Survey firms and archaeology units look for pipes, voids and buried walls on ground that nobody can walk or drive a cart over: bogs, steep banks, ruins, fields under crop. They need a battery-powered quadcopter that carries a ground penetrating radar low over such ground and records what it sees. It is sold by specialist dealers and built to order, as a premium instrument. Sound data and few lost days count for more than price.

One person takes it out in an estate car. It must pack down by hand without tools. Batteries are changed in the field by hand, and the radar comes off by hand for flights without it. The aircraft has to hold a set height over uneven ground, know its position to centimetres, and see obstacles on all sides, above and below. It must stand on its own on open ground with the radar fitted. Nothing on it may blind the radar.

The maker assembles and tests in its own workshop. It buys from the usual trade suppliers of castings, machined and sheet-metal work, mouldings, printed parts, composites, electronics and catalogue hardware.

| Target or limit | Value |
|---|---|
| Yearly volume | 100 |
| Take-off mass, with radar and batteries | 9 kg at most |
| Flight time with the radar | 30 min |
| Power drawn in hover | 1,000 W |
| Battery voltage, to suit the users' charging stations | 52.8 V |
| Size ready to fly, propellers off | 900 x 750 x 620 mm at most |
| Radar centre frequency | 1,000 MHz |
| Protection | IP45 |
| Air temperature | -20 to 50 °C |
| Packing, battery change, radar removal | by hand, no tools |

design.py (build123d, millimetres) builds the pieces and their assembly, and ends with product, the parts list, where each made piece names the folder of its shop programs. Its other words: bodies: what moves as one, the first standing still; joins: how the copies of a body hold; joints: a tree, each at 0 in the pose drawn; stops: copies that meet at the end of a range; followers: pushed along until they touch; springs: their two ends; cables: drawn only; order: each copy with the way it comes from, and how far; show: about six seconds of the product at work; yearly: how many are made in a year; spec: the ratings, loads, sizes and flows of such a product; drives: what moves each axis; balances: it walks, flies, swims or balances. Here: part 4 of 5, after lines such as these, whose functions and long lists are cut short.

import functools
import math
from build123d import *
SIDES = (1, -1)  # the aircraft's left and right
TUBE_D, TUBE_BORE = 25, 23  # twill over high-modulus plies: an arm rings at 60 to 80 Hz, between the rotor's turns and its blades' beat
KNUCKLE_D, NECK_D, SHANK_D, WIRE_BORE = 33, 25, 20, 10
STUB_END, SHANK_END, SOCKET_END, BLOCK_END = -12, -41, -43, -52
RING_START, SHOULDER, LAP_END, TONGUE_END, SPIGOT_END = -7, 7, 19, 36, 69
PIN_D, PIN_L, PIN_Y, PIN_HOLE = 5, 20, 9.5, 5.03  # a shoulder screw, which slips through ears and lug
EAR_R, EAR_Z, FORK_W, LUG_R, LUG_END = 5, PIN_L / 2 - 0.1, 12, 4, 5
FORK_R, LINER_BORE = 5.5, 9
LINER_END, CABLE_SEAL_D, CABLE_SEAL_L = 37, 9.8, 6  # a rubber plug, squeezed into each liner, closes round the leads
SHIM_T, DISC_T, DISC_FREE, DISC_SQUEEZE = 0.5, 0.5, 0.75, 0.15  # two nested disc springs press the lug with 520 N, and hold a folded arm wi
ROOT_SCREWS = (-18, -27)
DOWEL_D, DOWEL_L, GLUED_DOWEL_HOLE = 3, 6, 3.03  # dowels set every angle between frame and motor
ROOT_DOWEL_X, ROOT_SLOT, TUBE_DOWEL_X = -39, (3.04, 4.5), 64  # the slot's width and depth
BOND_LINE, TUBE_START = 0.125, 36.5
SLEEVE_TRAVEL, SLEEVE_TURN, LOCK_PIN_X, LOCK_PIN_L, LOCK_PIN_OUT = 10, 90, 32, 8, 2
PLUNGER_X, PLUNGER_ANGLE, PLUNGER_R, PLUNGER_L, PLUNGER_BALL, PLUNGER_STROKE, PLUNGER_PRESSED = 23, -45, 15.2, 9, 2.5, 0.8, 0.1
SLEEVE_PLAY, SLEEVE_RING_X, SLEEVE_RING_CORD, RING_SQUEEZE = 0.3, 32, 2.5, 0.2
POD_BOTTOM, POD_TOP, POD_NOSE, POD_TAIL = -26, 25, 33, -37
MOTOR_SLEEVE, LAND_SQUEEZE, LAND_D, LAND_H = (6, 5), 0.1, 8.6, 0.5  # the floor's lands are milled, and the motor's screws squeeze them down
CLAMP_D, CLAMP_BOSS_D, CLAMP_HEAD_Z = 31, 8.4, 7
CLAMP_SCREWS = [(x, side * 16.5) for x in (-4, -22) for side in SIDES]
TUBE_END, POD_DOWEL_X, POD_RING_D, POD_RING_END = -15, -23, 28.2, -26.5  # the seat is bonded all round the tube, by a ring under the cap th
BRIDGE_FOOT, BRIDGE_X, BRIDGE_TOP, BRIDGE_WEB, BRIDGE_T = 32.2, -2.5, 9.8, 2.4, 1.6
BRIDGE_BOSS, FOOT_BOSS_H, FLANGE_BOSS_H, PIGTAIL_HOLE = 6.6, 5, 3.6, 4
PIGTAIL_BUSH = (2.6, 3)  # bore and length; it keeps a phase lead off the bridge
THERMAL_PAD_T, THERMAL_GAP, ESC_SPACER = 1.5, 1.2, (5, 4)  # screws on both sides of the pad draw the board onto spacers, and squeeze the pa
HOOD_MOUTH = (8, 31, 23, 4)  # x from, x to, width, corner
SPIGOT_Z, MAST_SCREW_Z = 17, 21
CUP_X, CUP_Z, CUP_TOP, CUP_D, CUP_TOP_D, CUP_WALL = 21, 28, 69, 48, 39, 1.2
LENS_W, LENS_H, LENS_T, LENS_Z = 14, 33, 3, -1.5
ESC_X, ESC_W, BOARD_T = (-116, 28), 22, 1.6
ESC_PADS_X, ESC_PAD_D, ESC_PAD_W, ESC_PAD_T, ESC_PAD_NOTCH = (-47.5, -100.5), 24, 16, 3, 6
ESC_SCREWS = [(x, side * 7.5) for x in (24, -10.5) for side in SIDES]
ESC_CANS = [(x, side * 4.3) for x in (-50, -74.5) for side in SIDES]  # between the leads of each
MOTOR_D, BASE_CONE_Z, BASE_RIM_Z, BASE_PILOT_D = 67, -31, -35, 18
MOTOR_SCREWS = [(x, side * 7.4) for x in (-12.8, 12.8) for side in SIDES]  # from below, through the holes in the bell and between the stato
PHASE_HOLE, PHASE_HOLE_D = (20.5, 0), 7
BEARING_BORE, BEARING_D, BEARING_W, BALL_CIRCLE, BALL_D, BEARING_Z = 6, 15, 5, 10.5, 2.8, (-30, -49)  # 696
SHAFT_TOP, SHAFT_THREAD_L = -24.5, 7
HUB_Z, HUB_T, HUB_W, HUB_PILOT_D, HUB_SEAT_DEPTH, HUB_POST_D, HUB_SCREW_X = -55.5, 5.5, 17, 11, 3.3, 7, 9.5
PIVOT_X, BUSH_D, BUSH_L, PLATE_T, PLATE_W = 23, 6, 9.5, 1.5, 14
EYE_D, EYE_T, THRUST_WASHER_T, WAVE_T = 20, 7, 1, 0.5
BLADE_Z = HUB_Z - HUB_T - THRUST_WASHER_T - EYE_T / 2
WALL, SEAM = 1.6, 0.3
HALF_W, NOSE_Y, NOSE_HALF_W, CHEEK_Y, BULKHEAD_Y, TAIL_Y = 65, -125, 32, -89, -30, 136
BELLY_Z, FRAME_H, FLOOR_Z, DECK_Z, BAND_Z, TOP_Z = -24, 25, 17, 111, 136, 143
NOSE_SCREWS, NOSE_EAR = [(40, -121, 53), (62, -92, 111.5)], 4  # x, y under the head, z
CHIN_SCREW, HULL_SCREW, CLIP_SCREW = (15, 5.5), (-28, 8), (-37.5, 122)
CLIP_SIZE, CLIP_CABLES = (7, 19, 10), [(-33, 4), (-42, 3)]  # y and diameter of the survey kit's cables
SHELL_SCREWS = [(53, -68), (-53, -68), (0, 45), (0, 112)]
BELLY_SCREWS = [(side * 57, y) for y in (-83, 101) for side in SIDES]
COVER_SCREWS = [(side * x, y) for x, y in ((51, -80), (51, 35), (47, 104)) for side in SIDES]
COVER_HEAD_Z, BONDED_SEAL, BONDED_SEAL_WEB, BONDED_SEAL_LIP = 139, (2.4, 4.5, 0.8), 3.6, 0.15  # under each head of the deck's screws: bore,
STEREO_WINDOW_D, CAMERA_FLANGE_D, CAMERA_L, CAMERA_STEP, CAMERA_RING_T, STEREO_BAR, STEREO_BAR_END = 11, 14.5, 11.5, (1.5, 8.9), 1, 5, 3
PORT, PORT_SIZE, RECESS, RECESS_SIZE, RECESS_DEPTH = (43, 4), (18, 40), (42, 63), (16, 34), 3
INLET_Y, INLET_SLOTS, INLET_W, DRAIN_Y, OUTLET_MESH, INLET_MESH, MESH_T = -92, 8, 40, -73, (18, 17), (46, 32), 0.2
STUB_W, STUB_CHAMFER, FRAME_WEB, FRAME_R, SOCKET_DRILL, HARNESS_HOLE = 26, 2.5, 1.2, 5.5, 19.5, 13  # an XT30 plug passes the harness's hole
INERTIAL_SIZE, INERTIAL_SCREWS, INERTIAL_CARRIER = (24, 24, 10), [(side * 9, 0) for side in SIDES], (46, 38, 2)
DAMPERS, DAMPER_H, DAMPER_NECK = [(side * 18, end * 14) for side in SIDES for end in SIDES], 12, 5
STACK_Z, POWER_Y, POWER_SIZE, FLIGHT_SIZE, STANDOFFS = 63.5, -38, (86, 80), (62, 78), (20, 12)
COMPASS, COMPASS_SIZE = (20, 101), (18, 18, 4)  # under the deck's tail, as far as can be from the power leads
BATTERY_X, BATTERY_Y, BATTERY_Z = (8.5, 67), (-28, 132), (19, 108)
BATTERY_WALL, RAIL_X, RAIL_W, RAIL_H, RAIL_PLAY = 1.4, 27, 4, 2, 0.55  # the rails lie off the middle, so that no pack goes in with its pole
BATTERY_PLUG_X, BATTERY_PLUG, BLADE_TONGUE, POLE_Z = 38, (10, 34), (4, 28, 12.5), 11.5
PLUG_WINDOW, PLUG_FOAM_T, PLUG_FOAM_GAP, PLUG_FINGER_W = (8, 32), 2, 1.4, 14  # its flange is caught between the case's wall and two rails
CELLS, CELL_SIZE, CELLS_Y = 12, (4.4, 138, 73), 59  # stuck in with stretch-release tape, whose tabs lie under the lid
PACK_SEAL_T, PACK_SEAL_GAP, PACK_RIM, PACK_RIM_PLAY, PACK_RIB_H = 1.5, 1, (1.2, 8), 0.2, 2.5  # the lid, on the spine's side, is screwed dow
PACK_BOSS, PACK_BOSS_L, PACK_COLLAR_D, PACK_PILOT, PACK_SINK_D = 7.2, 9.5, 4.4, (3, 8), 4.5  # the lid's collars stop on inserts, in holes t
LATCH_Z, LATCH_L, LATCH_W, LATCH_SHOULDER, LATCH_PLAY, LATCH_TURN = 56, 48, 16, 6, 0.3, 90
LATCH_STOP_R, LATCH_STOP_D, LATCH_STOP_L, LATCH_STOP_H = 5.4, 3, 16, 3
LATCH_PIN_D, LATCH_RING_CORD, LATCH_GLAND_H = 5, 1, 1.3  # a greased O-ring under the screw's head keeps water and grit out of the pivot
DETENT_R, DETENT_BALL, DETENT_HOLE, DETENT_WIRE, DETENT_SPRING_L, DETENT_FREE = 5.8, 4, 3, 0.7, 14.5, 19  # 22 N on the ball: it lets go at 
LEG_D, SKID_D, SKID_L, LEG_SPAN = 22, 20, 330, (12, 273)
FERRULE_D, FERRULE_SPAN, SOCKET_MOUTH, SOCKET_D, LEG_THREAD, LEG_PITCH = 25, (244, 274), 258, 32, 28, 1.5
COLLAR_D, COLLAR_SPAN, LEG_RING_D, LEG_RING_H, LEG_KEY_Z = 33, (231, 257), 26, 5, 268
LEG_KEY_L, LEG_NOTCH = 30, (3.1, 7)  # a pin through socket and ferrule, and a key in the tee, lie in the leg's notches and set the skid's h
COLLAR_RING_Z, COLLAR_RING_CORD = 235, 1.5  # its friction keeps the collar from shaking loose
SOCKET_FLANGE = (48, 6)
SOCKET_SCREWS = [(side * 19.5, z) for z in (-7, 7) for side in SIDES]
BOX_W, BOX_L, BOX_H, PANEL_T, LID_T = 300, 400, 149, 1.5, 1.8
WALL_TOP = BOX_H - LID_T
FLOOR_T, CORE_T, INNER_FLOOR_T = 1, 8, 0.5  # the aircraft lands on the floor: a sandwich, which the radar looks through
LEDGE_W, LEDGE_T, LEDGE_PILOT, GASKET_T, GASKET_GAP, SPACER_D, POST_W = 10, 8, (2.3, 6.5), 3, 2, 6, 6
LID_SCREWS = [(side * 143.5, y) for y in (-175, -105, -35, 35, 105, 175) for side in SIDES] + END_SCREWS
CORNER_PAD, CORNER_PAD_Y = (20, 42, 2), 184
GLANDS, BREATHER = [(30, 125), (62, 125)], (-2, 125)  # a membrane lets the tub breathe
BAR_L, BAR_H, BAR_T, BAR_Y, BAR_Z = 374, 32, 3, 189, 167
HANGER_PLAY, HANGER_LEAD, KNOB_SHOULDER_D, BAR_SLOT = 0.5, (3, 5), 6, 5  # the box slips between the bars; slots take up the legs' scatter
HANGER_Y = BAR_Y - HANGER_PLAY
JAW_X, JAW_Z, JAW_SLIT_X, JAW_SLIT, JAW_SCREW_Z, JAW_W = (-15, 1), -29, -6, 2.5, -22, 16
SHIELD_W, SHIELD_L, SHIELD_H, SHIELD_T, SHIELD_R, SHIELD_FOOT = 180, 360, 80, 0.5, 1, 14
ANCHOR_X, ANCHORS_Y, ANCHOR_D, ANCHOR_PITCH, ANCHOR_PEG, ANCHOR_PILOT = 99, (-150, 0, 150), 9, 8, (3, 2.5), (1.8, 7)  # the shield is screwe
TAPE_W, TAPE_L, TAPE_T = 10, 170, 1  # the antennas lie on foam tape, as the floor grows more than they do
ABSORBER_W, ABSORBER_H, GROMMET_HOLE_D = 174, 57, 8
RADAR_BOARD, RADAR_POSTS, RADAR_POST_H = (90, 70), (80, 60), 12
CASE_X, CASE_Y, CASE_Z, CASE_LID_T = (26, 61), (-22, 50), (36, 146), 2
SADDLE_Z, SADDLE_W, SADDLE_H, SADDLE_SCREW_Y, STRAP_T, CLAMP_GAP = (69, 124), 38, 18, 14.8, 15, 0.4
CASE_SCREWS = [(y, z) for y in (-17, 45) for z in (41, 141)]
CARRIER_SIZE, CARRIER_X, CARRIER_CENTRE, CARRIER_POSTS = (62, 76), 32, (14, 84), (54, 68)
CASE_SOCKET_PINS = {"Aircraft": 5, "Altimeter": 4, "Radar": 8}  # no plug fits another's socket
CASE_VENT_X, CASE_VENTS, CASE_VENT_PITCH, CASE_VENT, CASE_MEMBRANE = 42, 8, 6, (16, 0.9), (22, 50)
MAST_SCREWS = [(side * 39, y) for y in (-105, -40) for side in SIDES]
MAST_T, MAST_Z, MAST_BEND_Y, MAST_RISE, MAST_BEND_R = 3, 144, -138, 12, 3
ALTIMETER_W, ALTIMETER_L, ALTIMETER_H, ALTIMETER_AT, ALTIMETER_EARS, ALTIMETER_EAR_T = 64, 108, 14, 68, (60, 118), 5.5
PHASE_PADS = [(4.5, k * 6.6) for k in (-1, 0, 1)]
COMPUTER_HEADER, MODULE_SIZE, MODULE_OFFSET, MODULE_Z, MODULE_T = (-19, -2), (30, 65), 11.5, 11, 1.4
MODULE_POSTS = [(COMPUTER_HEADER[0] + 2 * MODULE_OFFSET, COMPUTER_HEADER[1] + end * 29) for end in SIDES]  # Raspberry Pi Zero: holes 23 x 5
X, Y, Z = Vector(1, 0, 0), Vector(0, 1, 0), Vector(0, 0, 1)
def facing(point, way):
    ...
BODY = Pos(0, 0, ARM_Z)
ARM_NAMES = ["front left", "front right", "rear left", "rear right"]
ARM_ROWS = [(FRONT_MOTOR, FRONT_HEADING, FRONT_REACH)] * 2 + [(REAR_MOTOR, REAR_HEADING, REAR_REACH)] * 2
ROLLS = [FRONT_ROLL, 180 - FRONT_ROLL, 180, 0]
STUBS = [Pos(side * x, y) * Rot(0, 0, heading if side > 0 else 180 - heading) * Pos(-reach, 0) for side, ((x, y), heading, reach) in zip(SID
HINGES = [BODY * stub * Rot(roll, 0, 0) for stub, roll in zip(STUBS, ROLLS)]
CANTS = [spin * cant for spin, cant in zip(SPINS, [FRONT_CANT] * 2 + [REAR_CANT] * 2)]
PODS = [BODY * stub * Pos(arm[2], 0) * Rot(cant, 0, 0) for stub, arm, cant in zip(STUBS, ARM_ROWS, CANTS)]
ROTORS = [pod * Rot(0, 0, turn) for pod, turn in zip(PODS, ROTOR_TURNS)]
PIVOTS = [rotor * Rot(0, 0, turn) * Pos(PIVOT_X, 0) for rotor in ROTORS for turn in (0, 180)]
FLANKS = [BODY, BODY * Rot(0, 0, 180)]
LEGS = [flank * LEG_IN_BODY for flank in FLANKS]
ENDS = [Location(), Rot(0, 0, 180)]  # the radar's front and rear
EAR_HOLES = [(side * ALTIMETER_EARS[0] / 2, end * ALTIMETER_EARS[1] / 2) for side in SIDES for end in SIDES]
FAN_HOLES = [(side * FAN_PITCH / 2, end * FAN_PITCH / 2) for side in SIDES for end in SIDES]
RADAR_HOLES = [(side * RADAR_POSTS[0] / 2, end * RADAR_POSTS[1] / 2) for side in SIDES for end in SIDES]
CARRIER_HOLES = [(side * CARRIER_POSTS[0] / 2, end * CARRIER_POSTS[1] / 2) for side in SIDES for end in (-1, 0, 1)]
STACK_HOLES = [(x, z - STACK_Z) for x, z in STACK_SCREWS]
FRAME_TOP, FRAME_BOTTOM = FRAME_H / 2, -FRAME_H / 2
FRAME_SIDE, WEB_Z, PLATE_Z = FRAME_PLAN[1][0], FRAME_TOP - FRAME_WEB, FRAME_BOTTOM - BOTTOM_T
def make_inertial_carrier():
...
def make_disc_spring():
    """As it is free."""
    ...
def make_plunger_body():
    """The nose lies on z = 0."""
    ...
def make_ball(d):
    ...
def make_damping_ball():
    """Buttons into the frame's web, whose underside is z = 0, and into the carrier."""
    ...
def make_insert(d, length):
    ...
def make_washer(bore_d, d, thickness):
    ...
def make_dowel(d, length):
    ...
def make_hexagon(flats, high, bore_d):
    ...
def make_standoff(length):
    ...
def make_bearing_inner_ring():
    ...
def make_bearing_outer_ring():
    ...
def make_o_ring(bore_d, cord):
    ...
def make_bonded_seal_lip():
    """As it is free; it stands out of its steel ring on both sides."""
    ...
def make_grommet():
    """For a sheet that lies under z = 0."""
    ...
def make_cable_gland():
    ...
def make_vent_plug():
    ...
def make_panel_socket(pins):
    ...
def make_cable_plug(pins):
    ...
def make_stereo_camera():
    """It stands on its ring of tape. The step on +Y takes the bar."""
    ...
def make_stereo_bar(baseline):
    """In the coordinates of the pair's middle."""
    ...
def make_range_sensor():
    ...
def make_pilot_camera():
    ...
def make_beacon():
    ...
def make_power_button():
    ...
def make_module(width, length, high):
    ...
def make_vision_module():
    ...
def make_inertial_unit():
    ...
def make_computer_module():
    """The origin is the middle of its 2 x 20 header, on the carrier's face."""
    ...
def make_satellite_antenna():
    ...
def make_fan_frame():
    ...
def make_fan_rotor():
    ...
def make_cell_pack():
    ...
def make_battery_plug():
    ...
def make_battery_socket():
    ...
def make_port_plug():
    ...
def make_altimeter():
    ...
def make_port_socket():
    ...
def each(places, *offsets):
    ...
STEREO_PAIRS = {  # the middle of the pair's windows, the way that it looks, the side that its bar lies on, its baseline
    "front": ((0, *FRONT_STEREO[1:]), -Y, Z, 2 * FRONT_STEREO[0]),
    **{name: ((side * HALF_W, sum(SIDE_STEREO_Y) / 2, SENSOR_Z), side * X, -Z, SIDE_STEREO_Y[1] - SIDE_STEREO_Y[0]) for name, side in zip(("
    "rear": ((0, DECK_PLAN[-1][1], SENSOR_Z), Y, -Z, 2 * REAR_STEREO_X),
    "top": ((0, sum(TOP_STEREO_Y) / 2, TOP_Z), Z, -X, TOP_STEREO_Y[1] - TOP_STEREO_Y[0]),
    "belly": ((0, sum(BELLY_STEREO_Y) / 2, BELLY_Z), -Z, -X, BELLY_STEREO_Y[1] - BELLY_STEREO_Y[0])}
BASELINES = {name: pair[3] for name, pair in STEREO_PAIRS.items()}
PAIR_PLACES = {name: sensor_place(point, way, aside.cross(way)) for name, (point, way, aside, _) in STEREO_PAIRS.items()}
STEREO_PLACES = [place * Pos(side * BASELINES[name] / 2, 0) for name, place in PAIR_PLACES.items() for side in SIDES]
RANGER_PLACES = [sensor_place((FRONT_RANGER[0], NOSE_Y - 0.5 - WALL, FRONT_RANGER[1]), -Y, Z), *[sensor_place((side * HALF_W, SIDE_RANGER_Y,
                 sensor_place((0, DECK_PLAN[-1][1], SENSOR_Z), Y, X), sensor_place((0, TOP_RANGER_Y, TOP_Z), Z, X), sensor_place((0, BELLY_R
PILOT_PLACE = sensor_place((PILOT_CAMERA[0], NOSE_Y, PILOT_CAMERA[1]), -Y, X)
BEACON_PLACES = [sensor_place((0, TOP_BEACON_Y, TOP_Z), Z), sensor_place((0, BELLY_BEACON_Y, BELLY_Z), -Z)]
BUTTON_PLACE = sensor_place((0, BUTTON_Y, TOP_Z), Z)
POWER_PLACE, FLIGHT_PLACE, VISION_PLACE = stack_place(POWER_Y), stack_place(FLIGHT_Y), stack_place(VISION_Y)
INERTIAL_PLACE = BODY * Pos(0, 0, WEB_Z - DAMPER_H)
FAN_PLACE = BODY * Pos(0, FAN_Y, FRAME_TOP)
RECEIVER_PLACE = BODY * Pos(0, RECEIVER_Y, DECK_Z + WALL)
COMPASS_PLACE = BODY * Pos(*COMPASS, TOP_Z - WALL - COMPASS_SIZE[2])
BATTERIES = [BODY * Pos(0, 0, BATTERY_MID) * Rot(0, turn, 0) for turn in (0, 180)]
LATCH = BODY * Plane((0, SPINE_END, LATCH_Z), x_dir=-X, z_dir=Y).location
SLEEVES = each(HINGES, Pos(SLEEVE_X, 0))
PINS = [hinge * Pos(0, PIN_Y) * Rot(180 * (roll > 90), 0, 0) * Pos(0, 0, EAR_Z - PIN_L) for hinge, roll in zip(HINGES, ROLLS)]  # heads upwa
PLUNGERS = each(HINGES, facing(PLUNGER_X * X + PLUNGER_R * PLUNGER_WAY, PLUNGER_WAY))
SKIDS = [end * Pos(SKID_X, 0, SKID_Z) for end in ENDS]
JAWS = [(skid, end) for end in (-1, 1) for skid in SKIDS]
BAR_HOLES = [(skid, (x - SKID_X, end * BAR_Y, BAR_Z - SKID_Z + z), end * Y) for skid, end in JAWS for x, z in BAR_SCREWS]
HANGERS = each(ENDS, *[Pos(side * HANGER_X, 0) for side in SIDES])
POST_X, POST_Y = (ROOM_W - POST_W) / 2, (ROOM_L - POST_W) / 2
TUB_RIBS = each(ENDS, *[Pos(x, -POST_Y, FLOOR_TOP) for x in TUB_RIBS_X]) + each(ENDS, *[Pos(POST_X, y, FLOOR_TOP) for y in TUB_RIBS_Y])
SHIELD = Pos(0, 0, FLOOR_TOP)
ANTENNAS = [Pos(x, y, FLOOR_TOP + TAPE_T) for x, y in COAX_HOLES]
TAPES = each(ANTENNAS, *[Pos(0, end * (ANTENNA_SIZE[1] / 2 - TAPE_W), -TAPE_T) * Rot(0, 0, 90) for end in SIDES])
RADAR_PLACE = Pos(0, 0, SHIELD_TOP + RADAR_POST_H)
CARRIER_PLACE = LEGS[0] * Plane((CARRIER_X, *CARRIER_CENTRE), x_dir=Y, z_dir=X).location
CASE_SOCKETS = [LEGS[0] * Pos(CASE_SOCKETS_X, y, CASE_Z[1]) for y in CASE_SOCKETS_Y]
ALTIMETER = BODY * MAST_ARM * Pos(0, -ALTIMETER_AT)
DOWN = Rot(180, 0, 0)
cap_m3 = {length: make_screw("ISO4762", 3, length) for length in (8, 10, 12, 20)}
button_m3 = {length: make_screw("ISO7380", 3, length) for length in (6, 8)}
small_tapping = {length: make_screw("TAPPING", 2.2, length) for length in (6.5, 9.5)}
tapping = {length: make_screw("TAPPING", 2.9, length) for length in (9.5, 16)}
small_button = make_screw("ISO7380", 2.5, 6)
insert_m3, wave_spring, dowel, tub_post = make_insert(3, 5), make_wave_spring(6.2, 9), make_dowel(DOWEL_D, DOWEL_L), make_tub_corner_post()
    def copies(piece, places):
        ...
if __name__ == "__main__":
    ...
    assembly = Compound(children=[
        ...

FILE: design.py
        *copies(make_module(*OUTLET_MESH, MESH_T), [BODY * Pos(side * CHIMNEY[0][0], CHIMNEY[0][1], TOP_Z - WALL - MESH_T) for side in SIDES]),  # Outlet mesh
        BODY * Pos(0, INLET_Y, BELLY_Z + WALL) * make_module(*INLET_MESH, MESH_T),  # Inlet mesh-1
        *copies(tapping[9.5], [BODY * Pos(x, y, WEB_Z) * DOWN for x, y in SHELL_SCREWS]),  # Shell screw
        *copies(small_button, [BODY * facing((side * HALF_W, *HULL_SCREW), side * X) for side in SIDES]),  # Hull screw
        *copies(button_m3[8], [BODY * Pos(x, y, PLATE_Z - 2.5) * DOWN for x, y in BELLY_SCREWS]),  # Belly screw
        *copies(small_tapping[9.5], [BODY * Pos(x, y, COVER_HEAD_Z) for x, y in COVER_SCREWS]),  # Cover screw
        *copies(make_washer(BONDED_SEAL_WEB, *BONDED_SEAL[1:]), [BODY * Pos(x, y, COVER_SEAT_Z) for x, y in COVER_SCREWS]),  # Bonded seal ring
        *copies(make_bonded_seal_lip(), [BODY * Pos(x, y, COVER_SEAT_Z) for x, y in COVER_SCREWS]),  # Bonded seal lip
        *copies(small_tapping[9.5], [BODY * facing((side * x, y, z), -Y) for x, y, z in NOSE_SCREWS for side in SIDES]),  # Nose screw
        *copies(small_button, [BODY * facing((side * CHIN_SCREW[0], NOSE_Y, CHIN_SCREW[1]), -Y) for side in SIDES]),  # Chin screw
        BODY * Pos(HALF_W, *CLIP_SCREW) * make_cable_clip(),  # Cable clip-1
        BODY * facing((HALF_W + CLIP_SIZE[0] - 1.5, *CLIP_SCREW), X) * make_screw("TAPPING", 2.2, 13),  # Clip screw-1
        # electronics
        *copies(insert_m3, [POWER_PLACE * Pos(x, y) for x, y in STACK_HOLES]),  # Stack insert
        POWER_PLACE * make_power_board(),  # Power board-1
        *copies(make_battery_socket(), [BODY * Pos(side * BATTERY_PLUG_X, POWER_Y, STACK_Z) for side in SIDES]),  # Battery socket
        *copies(make_socket_gasket(), [BODY * Plane((side * BATTERY_PLUG_X, BULKHEAD_Y - (GASKET_T - GASKET_GAP) / 2, STACK_Z), x_dir=X, z_dir=Y).location for side in SIDES]),  # Socket gasket
        *copies(make_standoff(STANDOFFS[0]), [POWER_PLACE * Pos(x, y, BOARD_T) for x, y in STACK_HOLES]),  # Long standoff
        FLIGHT_PLACE * make_flight_controller(),  # Flight controller-1
        *copies(make_standoff(STANDOFFS[1]), [FLIGHT_PLACE * Pos(x, y, BOARD_T) for x, y in STACK_HOLES]),  # Short standoff
        VISION_PLACE * make_vision_module(),  # Vision and radio module-1
        *copies(button_m3[6], [VISION_PLACE * Pos(x, y, BOARD_T) for x, y in STACK_HOLES]),  # Stack screw, thread lock
        BODY * Pos(0, CAN_Y, STACK_Z) * Rot(0, 0, 180) * make_heat_sink(),  # Heat sink-1
        FAN_PLACE * make_fan_frame(),  # Fan frame-1
        FAN_PLACE * make_fan_rotor(),  # Fan rotor-1
        BODY * make_air_duct(),  # Air duct-1
        *copies(tapping[16], [FAN_PLACE * Pos(x, y, -FRAME_WEB) * DOWN for x, y in FAN_HOLES]),  # Fan screw
        *copies(make_damping_ball(), [BODY * Pos(x, y, WEB_Z) for x, y in DAMPERS]),  # Damping ball
        INERTIAL_PLACE * Pos(0, 0, -INERTIAL_CARRIER[2]) * make_inertial_carrier(),  # Inertial carrier-1
        INERTIAL_PLACE * make_inertial_unit(),  # Inertial unit-1
        *copies(small_button, [INERTIAL_PLACE * Pos(x, y, -INERTIAL_CARRIER[2]) * DOWN for x, y in INERTIAL_SCREWS]),  # Inertial screw, thread lock
        RECEIVER_PLACE * make_module(46, 60, 7),  # Satellite receiver-1
        COMPASS_PLACE * make_module(*COMPASS_SIZE),  # Compass-1
        *copies(make_stereo_camera(), STEREO_PLACES),  # Stereo camera
        *copies(tube(CAMERA_FLANGE_D, STEREO_WINDOW_D, CAMERA_RING_T, -Z), STEREO_PLACES),  # Camera ring
        PAIR_PLACES["front"] * make_stereo_bar(BASELINES["front"]),  # Front stereo bar-1
        *copies(make_stereo_bar(BASELINES["left"]), [PAIR_PLACES["left"], PAIR_PLACES["right"]]),  # Side stereo bar
        PAIR_PLACES["rear"] * make_stereo_bar(BASELINES["rear"]),  # Rear stereo bar-1
        PAIR_PLACES["top"] * make_stereo_bar(BASELINES["top"]),  # Top stereo bar-1
        PAIR_PLACES["belly"] * make_stereo_bar(BASELINES["belly"]),  # Belly stereo bar-1
        *copies(make_range_sensor(), RANGER_PLACES),  # Range sensor
        PILOT_PLACE * make_pilot_camera(),  # Pilot camera-1
        *copies(make_beacon(), BEACON_PLACES),  # Beacon
        BUTTON_PLACE * make_power_button(),  # Power button-1
        *copies(make_port_socket(), [BODY * Pos(side * PORT[0], PORT[1], TOP_Z - 4.5) for side in SIDES]),  # Port socket
        BODY * Pos(*PORT, TOP_Z - RECESS_DEPTH) * make_port_plug(),  # Port plug-1
        BODY * Pos(-PORT[0], PORT[1], TOP_Z - RECESS_DEPTH) * make_port_cover(),  # Port cover-1
        # batteries
        *copies(make_battery_case(), BATTERIES),  # Battery case
        *copies(make_battery_lid(), BATTERIES),  # Battery lid
        *copies(make_battery_gasket(), each(BATTERIES, Plane.YZ.offset(PACK_MOUTH_X - (PACK_SEAL_T + PACK_SEAL_GAP) / 2).location)),  # Battery gasket
        *copies(make_insert(2, 4), each(BATTERIES, *[facing((PACK_MOUTH_X, y, z), -X) for y, z in PACK_SCREWS])),  # Pack insert
        *copies(make_countersunk_screw(2, 6, PACK_SINK_D), each(BATTERIES, *[facing((BATTERY_X[0], y, z), -X) for y, z in PACK_SCREWS])),  # Pack screw, thread lock
        *copies(make_cell_pack(), each(BATTERIES, Pos(BATTERY_X[1] - BATTERY_WALL - CELLS * CELL_SIZE[0] / 2, CELLS_Y))),  # Cell pack
        *copies(make_battery_plug(), each(BATTERIES, Pos(BATTERY_PLUG_X, PLUG_Y))),  # Battery plug
        *copies(make_plug_cushion(), each(BATTERIES, Plane((BATTERY_PLUG_X, PLUG_Y - (PLUG_FOAM_T + PLUG_FOAM_GAP) / 2, 0), x_dir=X, z_dir=Y).location)),  # Plug cushion
        LATCH * make_battery_latch(),  # Battery latch-1
        LATCH * Pos(0, 0, LATCH_SHOULDER - LATCH_GLAND_H + LATCH_RING_CORD / 2) * make_o_ring(LATCH_PIN_D, LATCH_RING_CORD),  # Latch O-ring-1
        LATCH * make_insert(4, 8),  # Latch insert-1
        LATCH * Pos(0, LATCH_STOP_R, LATCH_STOP_H - LATCH_STOP_L) * make_dowel(LATCH_STOP_D, LATCH_STOP_L),  # Latch stop pin-1
        LATCH * Pos(0, -DETENT_R, DETENT_FLOOR) * make_detent_spring(),  # Detent spring-1
        LATCH * Pos(0, -DETENT_R, DETENT_Z) * make_ball(DETENT_BALL),  # Detent ball-1
        LATCH * make_shoulder_screw(LATCH_SHOULDER),  # Latch screw, thread lock-1
        # hinges and arms
        HINGES[0] * make_front_left_hinge_root(),  # Front left hinge root-1
        HINGES[1] * make_front_right_hinge_root(),  # Front right hinge root-1
        *copies(make_rear_hinge_root(), HINGES[2:]),  # Rear hinge root
        *copies(button_m3[6], [BODY * stub * facing((x, 0, end * FRAME_TOP), end * Z) for stub in STUBS for x in ROOT_SCREWS for end in SIDES]),  # Root screw, thread lock
        *copies(make_shoulder_screw(PIN_L), PINS),  # Hinge pin
        *copies(make_washer(4.3, 9, 0.8), each(PINS, DOWN)),  # Hinge washer
        *copies(make_lock_nut(), each(PINS, DOWN * Pos(0, 0, 0.8))),  # Hinge nut

        *copies(make_washer(5.06, 10, SHIM_T), each(HINGES, Pos(0, PIN_Y, -FORK_W / 2))),  # Hinge shim
        *copies(make_disc_spring(), each(HINGES, *[Pos(0, PIN_Y, FORK_W / 2 - n * DISC_T) * DOWN for n in range(2)])),  # Hinge disc spring
        *copies(make_hinge_tongue(), HINGES),  # Hinge tongue
        *copies(tube(WIRE_BORE - 0.1, LINER_BORE, RING_START - BLOCK_END + 2, X), each(HINGES, Pos(BLOCK_END - 2, 0))),  # Root cable bush
        *copies(tube(WIRE_BORE - 0.1, LINER_BORE, LINER_END - SHOULDER, X), each(HINGES, Pos(SHOULDER, 0))),  # Tongue cable bush
        *copies(make_cable_seal(), [BODY * stub * Pos(end - CABLE_SEAL_L, 0) for stub in STUBS for end in (RING_START, LINER_END)]),  # Cable seal
        *copies(make_dowel(DOWEL_D, LOCK_PIN_L), each(HINGES, *[facing((LOCK_PIN_X, side * (TIP_R + LOCK_PIN_OUT), 0), -side * Y) for side in SIDES])),  # Bayonet pin
        *copies(make_plunger_body(), PLUNGERS),  # Plunger body
        *copies(make_ball(PLUNGER_BALL), each(PLUNGERS, Pos(0, 0, BALL_R - PLUNGER_R))),  # Plunger ball
        *copies(make_arm_sleeve(), SLEEVES),  # Arm sleeve
        *copies(make_cone_ring(), SLEEVES),  # Cone ring
        *copies(make_o_ring(TUBE_D, SLEEVE_RING_CORD), each(SLEEVES, facing((SLEEVE_RING_X, 0, 0), X))),  # Sleeve O-ring
        PODS[0] * make_arm_tube(0),  # Front left arm tube-1
        PODS[1] * make_arm_tube(1),  # Front right arm tube-1
        PODS[2] * make_arm_tube(2),  # Rear left arm tube-1
        PODS[3] * make_arm_tube(3),  # Rear right arm tube-1
        *copies(dowel, each(HINGES, *[facing((TUBE_DOWEL_X, side * (TUBE_D / 2 - 0.1), 0), -side * Y) for side in SIDES])),  # Tube dowel
        # pods
        *copies(make_pod_seat(), PODS),  # Pod seat
        *copies(make_pod_cap(), PODS),  # Pod cap
        *copies(make_pod_seal(), PODS),  # Pod seal
        *copies(insert_m3, each(PODS, *[Pos(x, y) for x, y in CLAMP_SCREWS])),  # Pod insert
        *copies(dowel, each(PODS, Pos(POD_DOWEL_X, 0, -TUBE_BORE / 2 - DOWEL_L))),  # Pod dowel
        *copies(make_heat_bridge(), PODS),  # Heat bridge
        *copies(panel(BRIDGE_TOP, ESC_W, THERMAL_PAD_T), each(PODS, Pos(BRIDGE_X, 0, BRIDGE_Z + (THERMAL_GAP - THERMAL_PAD_T) / 2))),  # Thermal pad
        *copies(cap_m3[12], each(PODS, *[Pos(x, y, CLAMP_HEAD_Z) for x, y in CLAMP_SCREWS])),  # Pod screw, thread lock
        *copies(make_speed_controller(), each(PODS, Pos(0, 0, -BOARD_T / 2))),  # Speed controller
        *copies(make_bus_capacitor(), each(PODS, *[Pos(x, y, BOARD_T / 2) for x, y in ESC_CANS])),  # Bus capacitor
        *copies(make_controller_pad(), each(PODS, *[Plane((x, 0, 0), x_dir=side * Y, z_dir=X).location for x in ESC_PADS_X for side in SIDES])),  # Controller pad
        *copies(tube(ESC_SPACER[0], 2.7, ESC_SPACER[1]), each(PODS, *[Pos(x, y, FLANGE_Z) for x, y in ESC_SCREWS])),  # Controller spacer
        *copies(tube(PIGTAIL_HOLE - 0.05, *PIGTAIL_BUSH), each(PODS, *[Pos(x, y, FLANGE_Z - (BRIDGE_T + PIGTAIL_BUSH[1]) / 2) for x, y in PHASE_PADS])),  # Phase lead bush
        *copies(make_screw("ISO7380", 2.5, 10), each(PODS, *[Pos(x, y, BOARD_T / 2) for x, y in ESC_SCREWS])),  # Controller screw, thread lock
        *copies(make_lamp_lens(), each(PODS, Pos(POD_NOSE, 0, LENS_Z))),  # Lamp lens
        *copies(make_module(8, 24, 1.5), each(PODS, Plane((POD_NOSE, 0, LENS_Z), x_dir=Y, z_dir=X).location)),  # Arm lamp
        *copies(make_antenna_post(), PODS[:2]),  # Antenna post
        *copies(make_module(6, 50, 1), each(PODS[:2], Plane((24, 0, 58), x_dir=Y, z_dir=X).location)),  # Link antenna
        *copies(make_cup_base(), PODS[2:]),  # Cup base
        *copies(make_antenna_cup(), each(PODS[2:], Pos(CUP_X, 0, CUP_Z))),  # Antenna cup
        *copies(make_satellite_antenna(), each(PODS[2:], Pos(CUP_X, 0, CUP_Z))),  # Satellite antenna
        *copies(small_tapping[6.5], each(PODS, facing((HOOD_MOUTH[0] - 1.5, 0, MAST_SCREW_Z), -X))),  # Antenna screw
        # motors
        *copies(make_motor_base(), PODS),  # Motor base
        *copies(tube(MOTOR_SLEEVE[0], 3.2, MOTOR_SLEEVE[1]), each(PODS, *[Pos(x, y, POD_BOTTOM) for x, y in MOTOR_SCREWS])),  # Motor sleeve
        *copies(cap_m3[20], each(PODS, *[Pos(x, y, BASE_RIM_Z) * DOWN for x, y in MOTOR_SCREWS])),  # Motor screw, thread lock
        *copies(tube(PHASE_HOLE_D - 0.1, PHASE_HOLE_D - 1, POD_BOTTOM - BASE_RIM_Z), each(PODS, Pos(*PHASE_HOLE, BASE_RIM_Z))),  # Motor cable bush
        *copies(make_bearing_outer_ring(), each(PODS, *[Pos(0, 0, z) for z in BEARING_Z])),  # Bearing outer ring
        *copies(make_bearing_inner_ring(), each(PODS, *[Pos(0, 0, z) for z in BEARING_Z])),  # Bearing inner ring
        *copies(make_bearing_spacer(), each(PODS, Pos(0, 0, BEARING_Z[1] + BEARING_W))),  # Bearing spacer
        *copies(make_stator_stack(), PODS),  # Motor stator
        *copies(make_stator_windings(), PODS),  # Motor windings
        *copies(make_magnet_ring(), ROTORS),  # Motor magnet ring
        *copies(make_motor_bell(), ROTORS),  # Motor bell
        *copies(make_motor_shaft(), ROTORS),  # Motor shaft
        *copies(wave_spring, each(ROTORS, Pos(0, 0, SHAFT_TOP - WAVE_T))),  # Preload washer
        *copies(make_washer(3.2, 9, 0.8), each(ROTORS, Pos(0, 0, SHAFT_TOP))),  # Shaft washer
        *copies(button_m3[6], each(ROTORS, Pos(0, 0, SHAFT_TOP + 0.8))),  # Shaft screw, thread lock
        # propellers
        *copies(make_propeller_hub(), ROTORS),  # Propeller hub
        *copies(cap_m3[10], each(ROTORS, *[Pos(side * HUB_SCREW_X, 0, HUB_FACE) * DOWN for side in SIDES])),  # Hub screw, thread lock
        *copies(make_pivot_bush(), each(PIVOTS, Pos(0, 0, HUB_FACE - BUSH_L))),  # Pivot bush
        *copies(make_washer(6.2, 14, THRUST_WASHER_T), each(PIVOTS, Pos(0, 0, BLADE_Z + EYE_T / 2), Pos(0, 0, BLADE_Z - EYE_T / 2 - THRUST_WASHER_T))),  # Blade washer
        *copies(wave_spring, each(PIVOTS, Pos(0, 0, HUB_FACE - BUSH_L))),  # Blade wave washer
        *copies(make_clockwise_propeller_blade(), each(PIVOTS[:2] + PIVOTS[6:], Pos(0, 0, BLADE_Z))),  # Clockwise propeller blade
        *copies(make_anticlockwise_propeller_blade(), each(PIVOTS[2:6], Pos(0, 0, BLADE_Z))),  # Anticlockwise propeller blade
        *copies(make_clamp_plate(), each(ROTORS, Pos(0, 0, HUB_FACE - BUSH_L - PLATE_T))),  # Clamp plate
        *copies(make_screw("ISO7380", 4, 16), each(PIVOTS, Pos(0, 0, HUB_FACE - BUSH_L - PLATE_T) * DOWN)),  # Pivot screw, thread lock
        # legs
        *copies(make_leg_socket(), FLANKS),  # Leg socket
        *copies(cap_m3[12], each(FLANKS, *[facing((FRAME_SIDE + SOCKET_FLANGE[1], y, z), X) for y, z in SOCKET_SCREWS])),  # Socket screw, thread lock
        *copies(make_leg_ferrule(), LEGS),  # Leg ferrule
        *copies(make_dowel(DOWEL_D, LEG_KEY_L), each(LEGS, facing((0, -LEG_KEY_L / 2, LEG_KEY_Z), Y))),  # Leg key pin
        *copies(make_leg_collar(), LEGS),  # Leg collar
        *copies(make_o_ring(LEG_D, COLLAR_RING_CORD), each(LEGS, Pos(0, 0, COLLAR_RING_Z))),  # Collar O-ring
        *copies(make_leg_ring(), LEGS),  # Leg ring
        *copies(make_leg_tube(), LEGS),  # Leg tube
        *copies(make_skid_tee(), LEGS),  # Skid tee
        *copies(make_skid_tube(), each(SKIDS, Pos(0, -SKID_L / 2))),  # Skid tube
        *copies(dowel, each(LEGS, Pos(0, 0, LEG_SPAN[0] - DOWEL_L))),  # Skid dowel
        *copies(make_skid_cap(), each(SKIDS, *ENDS)),  # Skid cap
        # radar mount
        *copies(make_corner_bracket(), SKIDS),  # Corner bracket
        *copies(make_mirrored_corner_bracket(), SKIDS),  # Mirrored corner bracket
        *copies(make_insert(4, 6), [skid * facing((JAW_X[0], end * STRUT_MID, JAW_SCREW_Z), -X) for skid, end in JAWS]),  # Clamp insert
        *copies(make_thumb_screw(4, 16, 7, 3, 12, 6), [skid * facing((JAW_X[1], end * STRUT_MID, JAW_SCREW_Z), X) for skid, end in JAWS]),  # Clamp thumb screw
        *copies(insert_m3, [skid * facing(point, way) for skid, point, way in BAR_HOLES]),  # Bar insert
        *copies(make_crossbar(), [Plane((0, y, BAR_Z), x_dir=X, z_dir=-Y).location for y in (-BAR_Y, BAR_Y + BAR_T)]),  # Crossbar
        *copies(cap_m3[8], [skid * facing(point, way) * Pos(0, 0, BAR_T) for skid, point, way in BAR_HOLES]),  # Bar screw, thread lock
        *copies(make_hanger_lug(), HANGERS),  # Hanger lug
        *copies(make_insert(5, 7), each(HANGERS, facing((0, -HANGER_Y, BAR_Z), -Y))),  # Hanger insert
        *copies(make_thumb_screw(5, 10, 8, 7, 11, 5, (KNOB_SHOULDER_D, BAR_T + HANGER_PLAY)), each(HANGERS, facing((0, -BAR_Y - BAR_T, BAR_Z), -Y))),  # Hanger knob
        # radar
        Location() * make_tub_floor(),  # Tub floor-1
        Pos(0, 0, FLOOR_T) * floor_layer(CORE_T),  # Tub floor core-1
        Pos(0, 0, FLOOR_T + CORE_T) * make_tub_inner_floor(),  # Tub inner floor-1
        *copies(make_tub_end(), each(ENDS, Plane((0, -ROOM_L / 2, FLOOR_T + WALL_H / 2), x_dir=X, z_dir=-Y).location)),  # Tub end
        *copies(make_tub_side(), each(ENDS, Plane((ROOM_W / 2, 0, FLOOR_T + WALL_H / 2), x_dir=Y, z_dir=X).location)),  # Tub side
        *copies(make_tub_corner_pad(), each(ENDS, *[Plane((BOX_W / 2, end * CORNER_PAD_Y, WALL_TOP - CORNER_PAD[1] / 2), x_dir=Y, z_dir=X).location for end in SIDES])),  # Tub corner pad
        *copies(tub_post, each(ENDS, *[Pos(side * POST_X, -POST_Y, FLOOR_TOP) for side in SIDES])),  # Tub corner post
        *copies(tub_post, TUB_RIBS),  # Tub rib
        Pos(0, 0, LEDGE_TOP - LEDGE_T) * make_tub_ledge(),  # Tub ledge-1
        Pos(0, 0, LEDGE_TOP - (GASKET_T - GASKET_GAP) / 2) * make_lid_gasket(),  # Lid gasket-1
        *copies(tube(SPACER_D, 3.2, GASKET_GAP), [Pos(x, y, LEDGE_TOP) for x, y in LID_SCREWS]),  # Lid spacer
        Location() * make_radar_lid(),  # Radar lid-1
        *copies(tapping[9.5], [Pos(x, y, WALL_TOP) * DOWN for x, y in LUG_SCREWS]),  # Lug screw
        *copies(tapping[9.5], [Pos(x, y, BOX_H) for x, y in LID_SCREWS]),  # Lid screw
        *copies(make_cable_gland(), [Pos(x, y, BOX_H) for x, y in GLANDS]),  # Cable gland
        Pos(*BREATHER, BOX_H) * make_vent_plug(),  # Vent plug-1
        *copies(make_hexagon(15, 2.8, 12), [Pos(x, y, WALL_TOP - 2.8) for x, y in [*GLANDS, BREATHER]]),  # Gland nut
        *copies(panel(TAPE_W, TAPE_L, TAPE_T), TAPES),  # Foam tape
        *copies(make_antenna_board(), ANTENNAS),  # Antenna board
        *copies(make_absorber(), [Pos(x, y, SHIELD_TOP - SHIELD_T - ABSORBER_H) for x, y in COAX_HOLES]),  # Absorber
        SHIELD * make_antenna_shield(),  # Antenna shield-1
        *copies(make_shield_anchor(), [SHIELD * Pos(x, y) for x, y in ANCHORS]),  # Shield anchor
        *copies(small_tapping[6.5], [SHIELD * Pos(x, y - ANCHOR_PITCH / 2, SHIELD_T) for x, y in ANCHORS]),  # Shield screw
        *copies(make_grommet(), [Pos(x, y, SHIELD_TOP) for x, y in COAX_HOLES]),  # Coax grommet
        *copies(make_shield_partition(), [*each(ENDS, SHIELD * Pos(0, SHIELD_L / 2 - PARTITION_TAB)), SHIELD * Pos(0, -SHIELD_T / 2)]),  # Shield partition
        *copies(make_hexagon(5.5, RADAR_POST_H, 3), [Pos(x, y, SHIELD_TOP) for x, y in RADAR_HOLES]),  # Radar standoff
        RADAR_PLACE * make_radar_board(),  # Radar board-1
        *copies(button_m3[6], [place for x, y in RADAR_HOLES for place in (Pos(x, y, SHIELD_TOP - SHIELD_T) * DOWN, RADAR_PLACE * Pos(x, y, BOARD_T))]),  # Radar board screw, thread lock
        # survey computer and altimeter
        LEGS[0] * make_computer_case(),  # Computer case-1
        LEGS[0] * make_computer_lid(),  # Computer lid-1
        LEGS[0] * Plane.YZ.offset(CASE_MOUTH - (GASKET_T + GASKET_GAP) / 2).location * make_computer_gasket(),  # Computer gasket-1
        LEGS[0] * Pos(CASE_VENT_X, CARRIER_CENTRE[0], CASE_Z[0] + WALL) * make_module(*CASE_MEMBRANE, MESH_T),  # Vent membrane-1
        *copies(small_tapping[9.5], [LEGS[0] * facing((CASE_X[1], y, z), X) for y, z in CASE_SCREWS]),  # Computer lid screw
        CARRIER_PLACE * make_carrier_board(),  # Carrier board-1
        CARRIER_PLACE * Pos(*COMPUTER_HEADER, BOARD_T) * make_computer_module(),  # Computer module-1
        *copies(make_hexagon(4.5, MODULE_Z, 2.5), [CARRIER_PLACE * Pos(x, y, BOARD_T) for x, y in MODULE_POSTS]),  # Module standoff
        *copies(small_button, [CARRIER_PLACE * Pos(x, y) * end for x, y in MODULE_POSTS for end in (DOWN, Pos(0, 0, BOARD_T + MODULE_Z + MODULE_T))]),  # Module screw, thread lock
        *copies(small_tapping[6.5], [CARRIER_PLACE * Pos(x, y, BOARD_T) for x, y in CARRIER_HOLES]),  # Carrier screw
        CASE_SOCKETS[0] * make_panel_socket(CASE_SOCKET_PINS["Aircraft"]),  # Aircraft socket-1
        CASE_SOCKETS[1] * make_panel_socket(CASE_SOCKET_PINS["Altimeter"]),  # Altimeter socket-1
        CASE_SOCKETS[2] * make_panel_socket(CASE_SOCKET_PINS["Radar"]),  # Radar socket-1
        *copies(make_hexagon(12, 2, 10), each(CASE_SOCKETS, Pos(0, 0, -WALL - 2))),  # Socket nut
        CASE_SOCKETS[0] * make_cable_plug(CASE_SOCKET_PINS["Aircraft"]),  # Aircraft plug-1
        CASE_SOCKETS[1] * make_cable_plug(CASE_SOCKET_PINS["Altimeter"]),  # Altimeter plug-1
        CASE_SOCKETS[2] * make_cable_plug(CASE_SOCKET_PINS["Radar"]),  # Radar plug-1
        *copies(make_computer_strap(), [LEGS[0] * Pos(0, 0, z) for z in SADDLE_Z]),  # Computer strap
        *copies(insert_m3, [LEGS[0] * facing((CLAMP_GAP, side * SADDLE_SCREW_Y, z), -X) for z in SADDLE_Z for side in SIDES]),  # Strap insert
        *copies(cap_m3[12], [LEGS[0] * facing((-6, side * SADDLE_SCREW_Y, z), -X) for z in SADDLE_Z for side in SIDES]),  # Strap screw, thread lock
        BODY * make_altimeter_bracket(),  # Altimeter bracket-1
        *copies(insert_m3, [BODY * Pos(x, y, MAST_Z) for x, y in MAST_SCREWS]),  # Deck insert
        *copies(make_thumb_screw(3, 8, 6, 11, 11, 4.5), [BODY * Pos(x, y, MAST_Z + MAST_T) for x, y in MAST_SCREWS]),  # Deck thumb screw
        ALTIMETER * make_altimeter(),  # Altimeter-1
        *copies(button_m3[8], [ALTIMETER * Pos(x, y, -MAST_T) * DOWN for x, y in EAR_HOLES]),  # Altimeter screw
    ])

GREY, DARK, BLACK, ORANGE = "#58595b plastic", "#3e3f41 plastic", "#1f1f21 plastic", "#f5782a plastic"
GREY_METAL, ANODISED, CARBON, GLASS = "#58595b paint", "black anodised", "#3c3c3e plastic", "#4a4f63 plastic"
BLACK_FLAKE = "black steel, zinc flake"
PA12, ALUMINIUM, SHEET_ALUMINIUM = "PA12", "aluminium 6061-T6", "aluminium 5052-H32"
LOCKED = {f"{screw} screw": f"{screw} screw, thread lock" for screw in ("Pivot", "Hub", "Shaft", "Motor", "Root", "Pod", "Socket", "Strap", "Bar", "Stack", "Radar board", "Latch", "Plate", "Inertial", "Module", "Controller", "Pack")}


def made(material, finish, *names, **more):
    return {name: {"folder": name.lower().replace(" ", "_"), "material": material, "finish": finish, **more} for name in names}


def bought(what, *names, **more):
    return {LOCKED.get(name, name): {"bought": what, **more} for name in names}


def thread(male, d, pitch, start, end, x=0, y=0):
    return {"male": male, "d": d, "pitch": pitch, "from": [x, y, start], "to": [x, y, end]}


def unit(what, name, material, finish, grams, *threads):
    return bought(what, name, material=material, finish=finish, grams=grams, **({"threads": list(threads)} if threads else {}))


MOTOR = "frameless outrunner motor 6009, 24 slots, 28 poles, 110 KV, 52.8 V, 0.9 N m, leads with 3 mm bullet plugs"
FAN = "axial fan 40 x 40 x 10, 5 V, 1.2 W, 17 m3/h, 60 Pa, sealed to IP55"
SCREW_SEAL = "bonded seal M2, 2.4 x 4.5 x 0.8, stainless steel and EPDM"
PLUNGER = "ball plunger M4 x 9, slot, stainless steel, 4 to 9 N"
M8_CODINGS = {name: f"{pins} pins, {'B' if pins == 5 else 'A'}-coded, 30 V, {1.5 if pins == 8 else 3} A" for name, pins in CASE_SOCKET_PINS.items()}
TUBE_NAMES = [f"{arm.capitalize()} arm tube" for arm in ARM_NAMES]
BAR_NAMES = {pair: f"{'Side' if pair in ('left', 'right') else pair.capitalize()} stereo bar" for pair in STEREO_PAIRS}
PIECES = {
    **made(PA12, GREY, "Body shell", "Nose cover", "Top cover", "Belly cover", "Pod seat", "Pod cap", "Antenna post", "Cup base", "Antenna cup", "Leg socket"),
    **made(PA12, DARK, "Skid tee", "Corner bracket", "Mirrored corner bracket", "Computer case", "Computer lid"),
    **made(PA12, BLACK, "Battery case", "Battery lid", "Battery latch", "Computer strap", "Cable clip", "Air duct", "Shield anchor"), **made("rubber EPDM", "black rubber", "Skid cap", "Cable seal"),
    **made(PA12, "#2b2b2d plastic", "Arm sleeve"), **made(PA12, ORANGE, "Hanger lug"), **made("PETG", "#7b7d80 plastic", "Lamp lens"),
    **made(ALUMINIUM, GREY_METAL, "Centre frame", "Motor base"), **made("aluminium 7075-T6", GREY_METAL, "Front left hinge root", "Front right hinge root", "Rear hinge root", "Hinge tongue"),
    **made(ALUMINIUM, "#48494b paint", "Motor bell"), **made(ALUMINIUM, ANODISED, "Propeller hub", "Clamp plate", "Leg ring", "Cone ring"),
    **made(ALUMINIUM, ANODISED, "Leg ferrule", threads=[thread(True, LEG_THREAD, LEG_PITCH, FERRULE_SPAN[0], SOCKET_MOUTH)]),
    **made(ALUMINIUM, ANODISED, "Leg collar", threads=[thread(False, LEG_THREAD, LEG_PITCH, COLLAR_SPAN[1], FERRULE_SPAN[0] - 1)]),
    **made(ALUMINIUM, "aluminium", "Crossbar", "Bearing spacer"), **made("aluminium 6063-T6", ANODISED, "Heat sink"), **made("aluminium 6063-T6", "aluminium", "Heat bridge"),
    **made(SHEET_ALUMINIUM, "aluminium", "Antenna shield", "Shield partition", "Bottom plate"), **made(SHEET_ALUMINIUM, "#3e3f41 paint", "Altimeter bracket"),
    **made("stainless steel 420", "stainless steel", "Motor shaft"), **made("stainless steel 303", "stainless steel", "Pivot bush"), **made("stainless steel 304", "stainless steel", "Inertial carrier", "Detent spring"),
    **made("PA6-GF30", "#303032 plastic", "Clockwise propeller blade", "Anticlockwise propeller blade"),
    **made("ASA", ORANGE, "Tub floor", "Tub inner floor", "Tub end", "Tub side", "Tub corner pad", "Tub corner post", "Tub ledge", "Radar lid"), **made("ASA", ORANGE, "Tub rib", folder="tub_corner_post"),
    **made("foam", "black foam", "Lid gasket", "Deck gasket", "Computer gasket", "Battery gasket", "Socket gasket", "Plug cushion"),
    **made("silicone", "white silicone", "Controller pad"), **made("rubber EPDM", "dark grey rubber", "Port cover"),
    **made("FR4", "green", "Power board", "Flight controller", "Speed controller", "Radar board", "Antenna board", "Carrier board"),
    **bought("TAPPING 2.9x9.5", "Shell screw", "Lid screw", "Lug screw"), **bought("TAPPING 2.9x16", "Fan screw"),
    **bought("TAPPING 2.2x9.5", "Cover screw", "Nose screw", "Computer lid screw"), **bought("TAPPING 2.2x13", "Clip screw"),
    **bought("TAPPING 2.2x6.5", "Antenna screw", "Carrier screw", "Shield screw"), **bought("ISO7380 M2.5x10", "Controller screw", finish="stainless steel"),
    **bought("ISO7380 M3x8", "Belly screw", "Altimeter screw", finish=BLACK_FLAKE), **bought("ISO7380 M2.5x6", "Chin screw", "Inertial screw", "Module screw", finish="stainless steel"),
    **bought("ISO7380 M2.5x6", "Hull screw", finish=BLACK_FLAKE),

    **bought("ISO7380 M3x6", "Stack screw", "Shaft screw", "Radar board screw"), **bought("ISO7380 M3x6", "Root screw", "Plate screw", finish=BLACK_FLAKE), **bought("ISO7380 M4x16", "Pivot screw", finish=BLACK_FLAKE),
    **bought("ISO4762 M3x8", "Bar screw", finish="stainless steel"), **bought("ISO4762 M3x10", "Hub screw", finish=BLACK_FLAKE),
    **bought("ISO4762 M3x12", "Pod screw", "Strap screw", "Socket screw", finish=BLACK_FLAKE), **bought("ISO4762 M3x20", "Motor screw", finish=BLACK_FLAKE),
    **bought("INSERT M3x5", "Stack insert", "Pod insert", "Bar insert", "Strap insert", "Deck insert"), **bought("INSERT M4x6", "Clamp insert"), **bought("INSERT M4x8", "Latch insert"), **bought("INSERT M5x7", "Hanger insert"),
    **bought("wave spring washer 6.2 x 9 x 0.15, free 0.9 high, 15 N at 0.5", "Preload washer", "Blade wave washer", material="stainless spring steel", finish="steel", grams=0.04, flexible=True),
    **bought("disc spring DIN 2093 A, 10 x 5.2 x 0.5, stainless steel, 300 N", "Hinge disc spring", material="stainless spring steel", finish="stainless steel", grams=0.22, flexible=True),
    **unit("shim ring 5 x 10 x 0.5, stainless steel, DIN 988", "Hinge shim", "stainless steel", "stainless steel", 0.23),
    **unit(PLUNGER, "Plunger body", "stainless steel", "stainless steel", 0.67, thread(True, 4, 0.7, -PLUNGER_L, 0)), **unit(PLUNGER, "Plunger ball", "stainless steel, hardened", "stainless steel", 0.064),
    **bought("BALL 4", "Detent ball", finish="stainless steel"), **bought("ISO7089 M4", "Hinge washer", finish=BLACK_FLAKE), **bought("ISO10511 M4", "Hinge nut", finish=BLACK_FLAKE),
    **unit("nylon tube 10 x 9, cable bush, 47 long", "Root cable bush", "PA6", "black plastic", 0.8), **unit("nylon tube 10 x 9, cable bush, 30 long", "Tongue cable bush", "PA6", "black plastic", 0.5),
    **unit("nylon tube 7 x 6, cable bush, 9 long", "Motor cable bush", "PA6", "black plastic", 0.1),
    **unit("shoulder screw 5 x 20, M4, 12.9", "Hinge pin", "alloy steel 12.9", BLACK_FLAKE, 5.6, thread(True, 4, 0.7, -1.5, -8)),
    **bought("ISO2338 3x8", "Bayonet pin", finish="stainless steel"), **bought("ISO2338 3x6", "Root dowel", "Tube dowel", "Pod dowel", "Skid dowel", finish="stainless steel"),
    **bought("ISO2338 3x16", "Latch stop pin", finish="stainless steel"), **bought("ISO2338 3x30", "Leg key pin", finish="stainless steel"),
    **bought("ORING 25x2.5", "Sleeve O-ring"), **bought("ORING 22x1.5", "Collar O-ring"), **bought("ORING 5x1", "Latch O-ring"),
    **unit(SCREW_SEAL, "Bonded seal ring", "stainless steel", "stainless steel", 0.036), **unit(SCREW_SEAL, "Bonded seal lip", "rubber EPDM", "black rubber", 0.006),
    **bought("ISO10642 M2x6", "Pack screw", finish="stainless steel"), **bought("INSERT M2x4", "Pack insert"),
    **bought("BEARING 696", "Bearing outer ring", "Bearing inner ring"), **bought("GLAND M12", "Cable gland", finish="black plastic"),
    **unit("large or penny washer ISO7093 M3, 9 x 0.8, zinc steel", "Shaft washer", "steel", "zinc steel", 0.35),
    **unit("ptfe washer 6.2 x 14 x 1", "Blade washer", "PTFE", "white plastic", 0.27),
    **unit("shoulder screw 5 x 6, M4, 12.9", "Latch screw", "alloy steel 12.9", BLACK_FLAKE, 3.4, thread(True, 4, 0.7, -1.5, -8)),
    **unit("knurled thumb screw M4 x 16, head 12", "Clamp thumb screw", "stainless steel, nylon head", DARK, 3, thread(True, 4, 0.7, 0, -16)),
    **unit("knurled thumb screw M5 x 10, with collar and shoulder 6 x 3.5, head 11", "Hanger knob", "stainless steel, nylon head", DARK, 4, thread(True, 5, 0.8, -3.5, -10)),
    **unit("knurled thumb screw M3 x 8, with long collar, head 11", "Deck thumb screw", "stainless steel, nylon head", DARK, 2.5, thread(True, 3, 0.5, 0, -8)),
    **unit("aluminium board standoff M3, 20 long, with stud", "Long standoff", "aluminium", "aluminium", 1.4, thread(True, 3, 0.5, -0.75, -6), thread(False, 3, 0.5, 20, 14)),
    **unit("aluminium board standoff M3, 12 long, with stud", "Short standoff", "aluminium", "aluminium", 0.85, thread(True, 3, 0.5, -0.75, -6), thread(False, 3, 0.5, 12, 6)),
    **unit("aluminium board standoff M3, 12 long, tapped through", "Radar standoff", "aluminium", "aluminium", 0.67, thread(False, 3, 0.5, 0, 6), thread(False, 3, 0.5, 12, 6)),
    **unit("brass board standoff M2.5, 11 long, tapped through", "Module standoff", "brass", "brass", 1.2, thread(False, 2.5, 0.45, 0, 5.5), thread(False, 2.5, 0.45, 11, 5.5)),
    **unit("aluminium round spacer M3 x 5, plain, outside 6", "Motor sleeve", "aluminium", "aluminium", 0.27),
    **unit("aluminium round spacer M2.5 x 4, plain, outside 5", "Controller spacer", "aluminium", "aluminium", 0.15),
    **unit("nylon tube 4 x 2.6, cable bush, 3 long", "Phase lead bush", "PA6", "black plastic", 0.03),
    **unit("electrolytic capacitor, radial, low ESR, 100 uF, 80 V, 105 C, 1.1 A ripple, 8 x 20", "Bus capacitor", "aluminium, sleeved", "black plastic", 1.6),
    **unit("EPDM sponge sealing strip, closed cell, self-adhesive, 1.5 x 2, 180 long", "Pod seal", "EPDM foam", "black foam", 0.1),
    **unit("pressure vent plug M12x1.5, ePTFE membrane, IP68, 1.6 l/min at 70 mbar", "Vent plug", "PA6, ePTFE", "black plastic", 2, thread(True, 12, 1.5, -8, 0)),
    **unit("damping ball, silicone, 12 between plates, for 5 mm holes, 0.45 N/mm", "Damping ball", "silicone", "blue silicone", 0.5),
    **unit("thermal gap pad, silicone, 6 W/mK, 10 x 22 x 1.5", "Thermal pad", "silicone", "grey silicone", 1),
    **unit("foam tape ring, self-adhesive, 14.5 x 11 x 1", "Camera ring", "acrylic foam", "grey foam", 0.05),
    **unit("rigid PVC core foam, 60 kg/m3, 8 thick, cut to size", "Tub floor core", "PVC, cellular", "yellow plastic", 57),
    **unit("waterproof vent membrane on polyester fleece, self-adhesive, 22 x 50", "Vent membrane", "polyester fleece", "white plastic", 0.2),
    **unit("round spacer M3 x 2, bore 3.2, outside 6, nylon", "Lid spacer", "nylon", "white plastic", 0.05),
    **unit("acrylic foam tape, double-sided, 10 x 170 x 1", "Foam tape", "acrylic foam", "grey foam", 1.2),
    **unit("rubber grommet for an 8 mm hole, 8 x 5, 1 mm panel", "Coax grommet", "rubber", "black rubber", 0.4),
    **unit("rubber grommet for an 8 mm hole, 8 x 5, 1 mm panel", "Plate grommet", "rubber", "black rubber", 0.4),
    **unit("water-repellent vent mesh, self-adhesive, 18 x 17", "Outlet mesh", "polyester mesh", "black plastic", 0.1),
    **unit("water-repellent vent mesh, self-adhesive, 46 x 32", "Inlet mesh", "polyester mesh", "black plastic", 0.2),
    **unit("thin panel nut M12x1.5, hexagon 15, 2.8 thick, brass", "Gland nut", "brass", "nickel", 1.9, thread(False, 12, 1.5, 0, 2.8)),
    **unit("thin panel nut M10x0.75, hexagon 12, 2 thick, brass", "Socket nut", "brass", "nickel", 0.8, thread(False, 10, 0.75, 0, 2)),
    **{piece: entry for name, coding in M8_CODINGS.items() for piece, entry in (
        unit(f"circular connector M8, panel, front mount, with leads, {coding}", f"{name} socket", "brass, nickel plated", BLACK, 6.3, thread(True, 10, 0.75, -12, 0), thread(False, 8, 1, -4, 3))
        | unit(f"circular cable plug M8, {coding}", f"{name} plug", "brass, moulded TPU", BLACK, 5, thread(True, 8, 1, -4, 3))).items()},
    **{name: {"bought": f"carbon fibre tube 25 x 23, twill over high-modulus plies at 0 and 45 degrees, E 180 GPa, G 15 GPa, {reach - TUBE_START + TUBE_END} long, drilled at {(roll - cant + 90) % 180 - 90} degrees", "material": "carbon fibre epoxy", "finish": CARBON,
              "grams": round(0.118 * (reach - TUBE_START + TUBE_END))} for name, (_, _, reach), roll, cant in zip(TUBE_NAMES, ARM_ROWS, ROLLS, CANTS)},
    **{name: {"bought": f"carbon fibre square tube 5 x 5, bore 3.5, {BASELINES[pair] + 2 * STEREO_BAR_END} long", "material": "carbon fibre epoxy", "finish": CARBON,
              "grams": round(0.024 * (BASELINES[pair] + 2 * STEREO_BAR_END), 1)} for pair, name in BAR_NAMES.items()},
    **unit("carbon fibre tube 22 x 20, twill, 261 long, notched", "Leg tube", "carbon fibre epoxy", CARBON, 27),
    **unit("carbon fibre tube 20 x 18, twill, 330 long, drilled", "Skid tube", "carbon fibre epoxy", CARBON, 31),
    **unit(MOTOR, "Motor stator", "laminated silicon steel", "steel", 68), **unit(MOTOR, "Motor windings", "copper, varnished", "copper", 48),
    **unit(MOTOR, "Motor magnet ring", "steel ring with neodymium magnets", "nickel", 27),
    **unit(FAN, "Fan frame", "pbt, glass-filled", "black plastic", 9.9), **unit(FAN, "Fan rotor", "pbt, glass-filled", "dark grey plastic", 6.8),
    **unit("lithium polymer battery pack 12S, 52.8 V, 5.935 Ah, 274 Wh, with protection board, thermistor and heater foil", "Cell pack", "lithium polymer pouch cells", "aluminium", 1255),
    **unit("blade battery connector, receptacle, flanged, side entry, 2 power and 4 signal contacts, 60 V, 60 A", "Battery plug", "nylon, plated copper", BLACK, 12),
    **unit("blade battery connector, board header, 2 power and 4 signal contacts, 60 V, 60 A", "Battery socket", "nylon, plated copper", BLACK, 11),
    **unit("vision and radio module, 2.4 and 5.8 GHz, 5 V, 10 W", "Vision and radio module", "FR4, shield can", "green", 45),
    **unit("single-board computer module, Pi Zero 2 W, with 2 x 20 header, 5 V, 2 W", "Computer module", "FR4, nylon header", "green", 16),
    **unit("inertial measuring unit, dual, with barometer, 5 V, 0.5 W", "Inertial unit", "aluminium case", "aluminium", 24,
           *[thread(False, 2.5, 0.45, 0, 5, x, y) for x, y in INERTIAL_SCREWS]),
    **unit("RTK satellite receiver module, two antennas, 5 V, 2 W", "Satellite receiver", "FR4, shield can", "nickel", 28),
    **unit("compass module, three axes, I2C, 5 V, 0.05 W", "Compass", "FR4, plastic case", "black plastic", 2),
    **unit("GNSS helix antenna, active, L1 and L2", "Satellite antenna", "polyimide, copper", "copper", 14),
    **unit("dipole antenna 2.4 and 5.8 GHz", "Link antenna", "FR4", "green", 1),
    **unit("stereo camera module, sealed lens, 3.3 V, 0.2 W", "Stereo camera", "glass, plastic", GLASS, 2.5),
    **unit("time-of-flight range sensor module, 3.3 V, 0.2 W", "Range sensor", "glass, plastic", GLASS, 2.5),
    **unit("wide-angle pilot camera module, sealed lens, 3.3 V, 0.5 W", "Pilot camera", "glass, aluminium", GLASS, 16),
    **unit("LED strobe beacon module, 5 V, 1 W", "Beacon", "polycarbonate", "white plastic", 3),
    **unit("LED lamp strip, red and green, 12 V, 0.3 W", "Arm lamp", "FR4", "grey plastic", 1),
    **unit("sealed push button switch, 12 mm, 5 V", "Power button", "plastic", DARK, 3),
    **unit("sealed expansion socket, 24 V, 4 A, serial and USB", "Port socket", "nylon, plated copper", BLACK, 3),  # the USB pins are left free
    **unit("angled expansion plug, keyed, 24 V, 4 A", "Port plug", "TPU, plated copper", DARK, 6),
    **unit("carbon-loaded radar absorber foam, 57 thick, cut to size", "Absorber", "polyurethane foam with carbon", "black foam", 85),
    **unit("radar altimeter 24 GHz, 12 V, 1.5 W", "Altimeter", "plastic case", "#353638 plastic", 95, *[thread(False, 3, 0.5, 0, ALTIMETER_EAR_T, x, y) for x, y in EAR_HOLES]),
}


def ids(name, first=1, count=1):
    return [f"{LOCKED.get(name, name)}-{first + k}" for k in range(count)]


def own(k, **counts):
    """The copies of arm k (or of leg, battery or end k); a keyword names a piece, with how many each has."""
    return [copy for name, count in counts.items() for copy in ids(name.replace("_O_", " O-").replace("_", " "), k * count + 1, count)]


def spot(place, *point):
    return [round(v, 3) for v in (place * Pos(*point)).position]


def way(place, direction):
    return [round(v, 6) for v in (place * Pos(direction)).position - place.position]
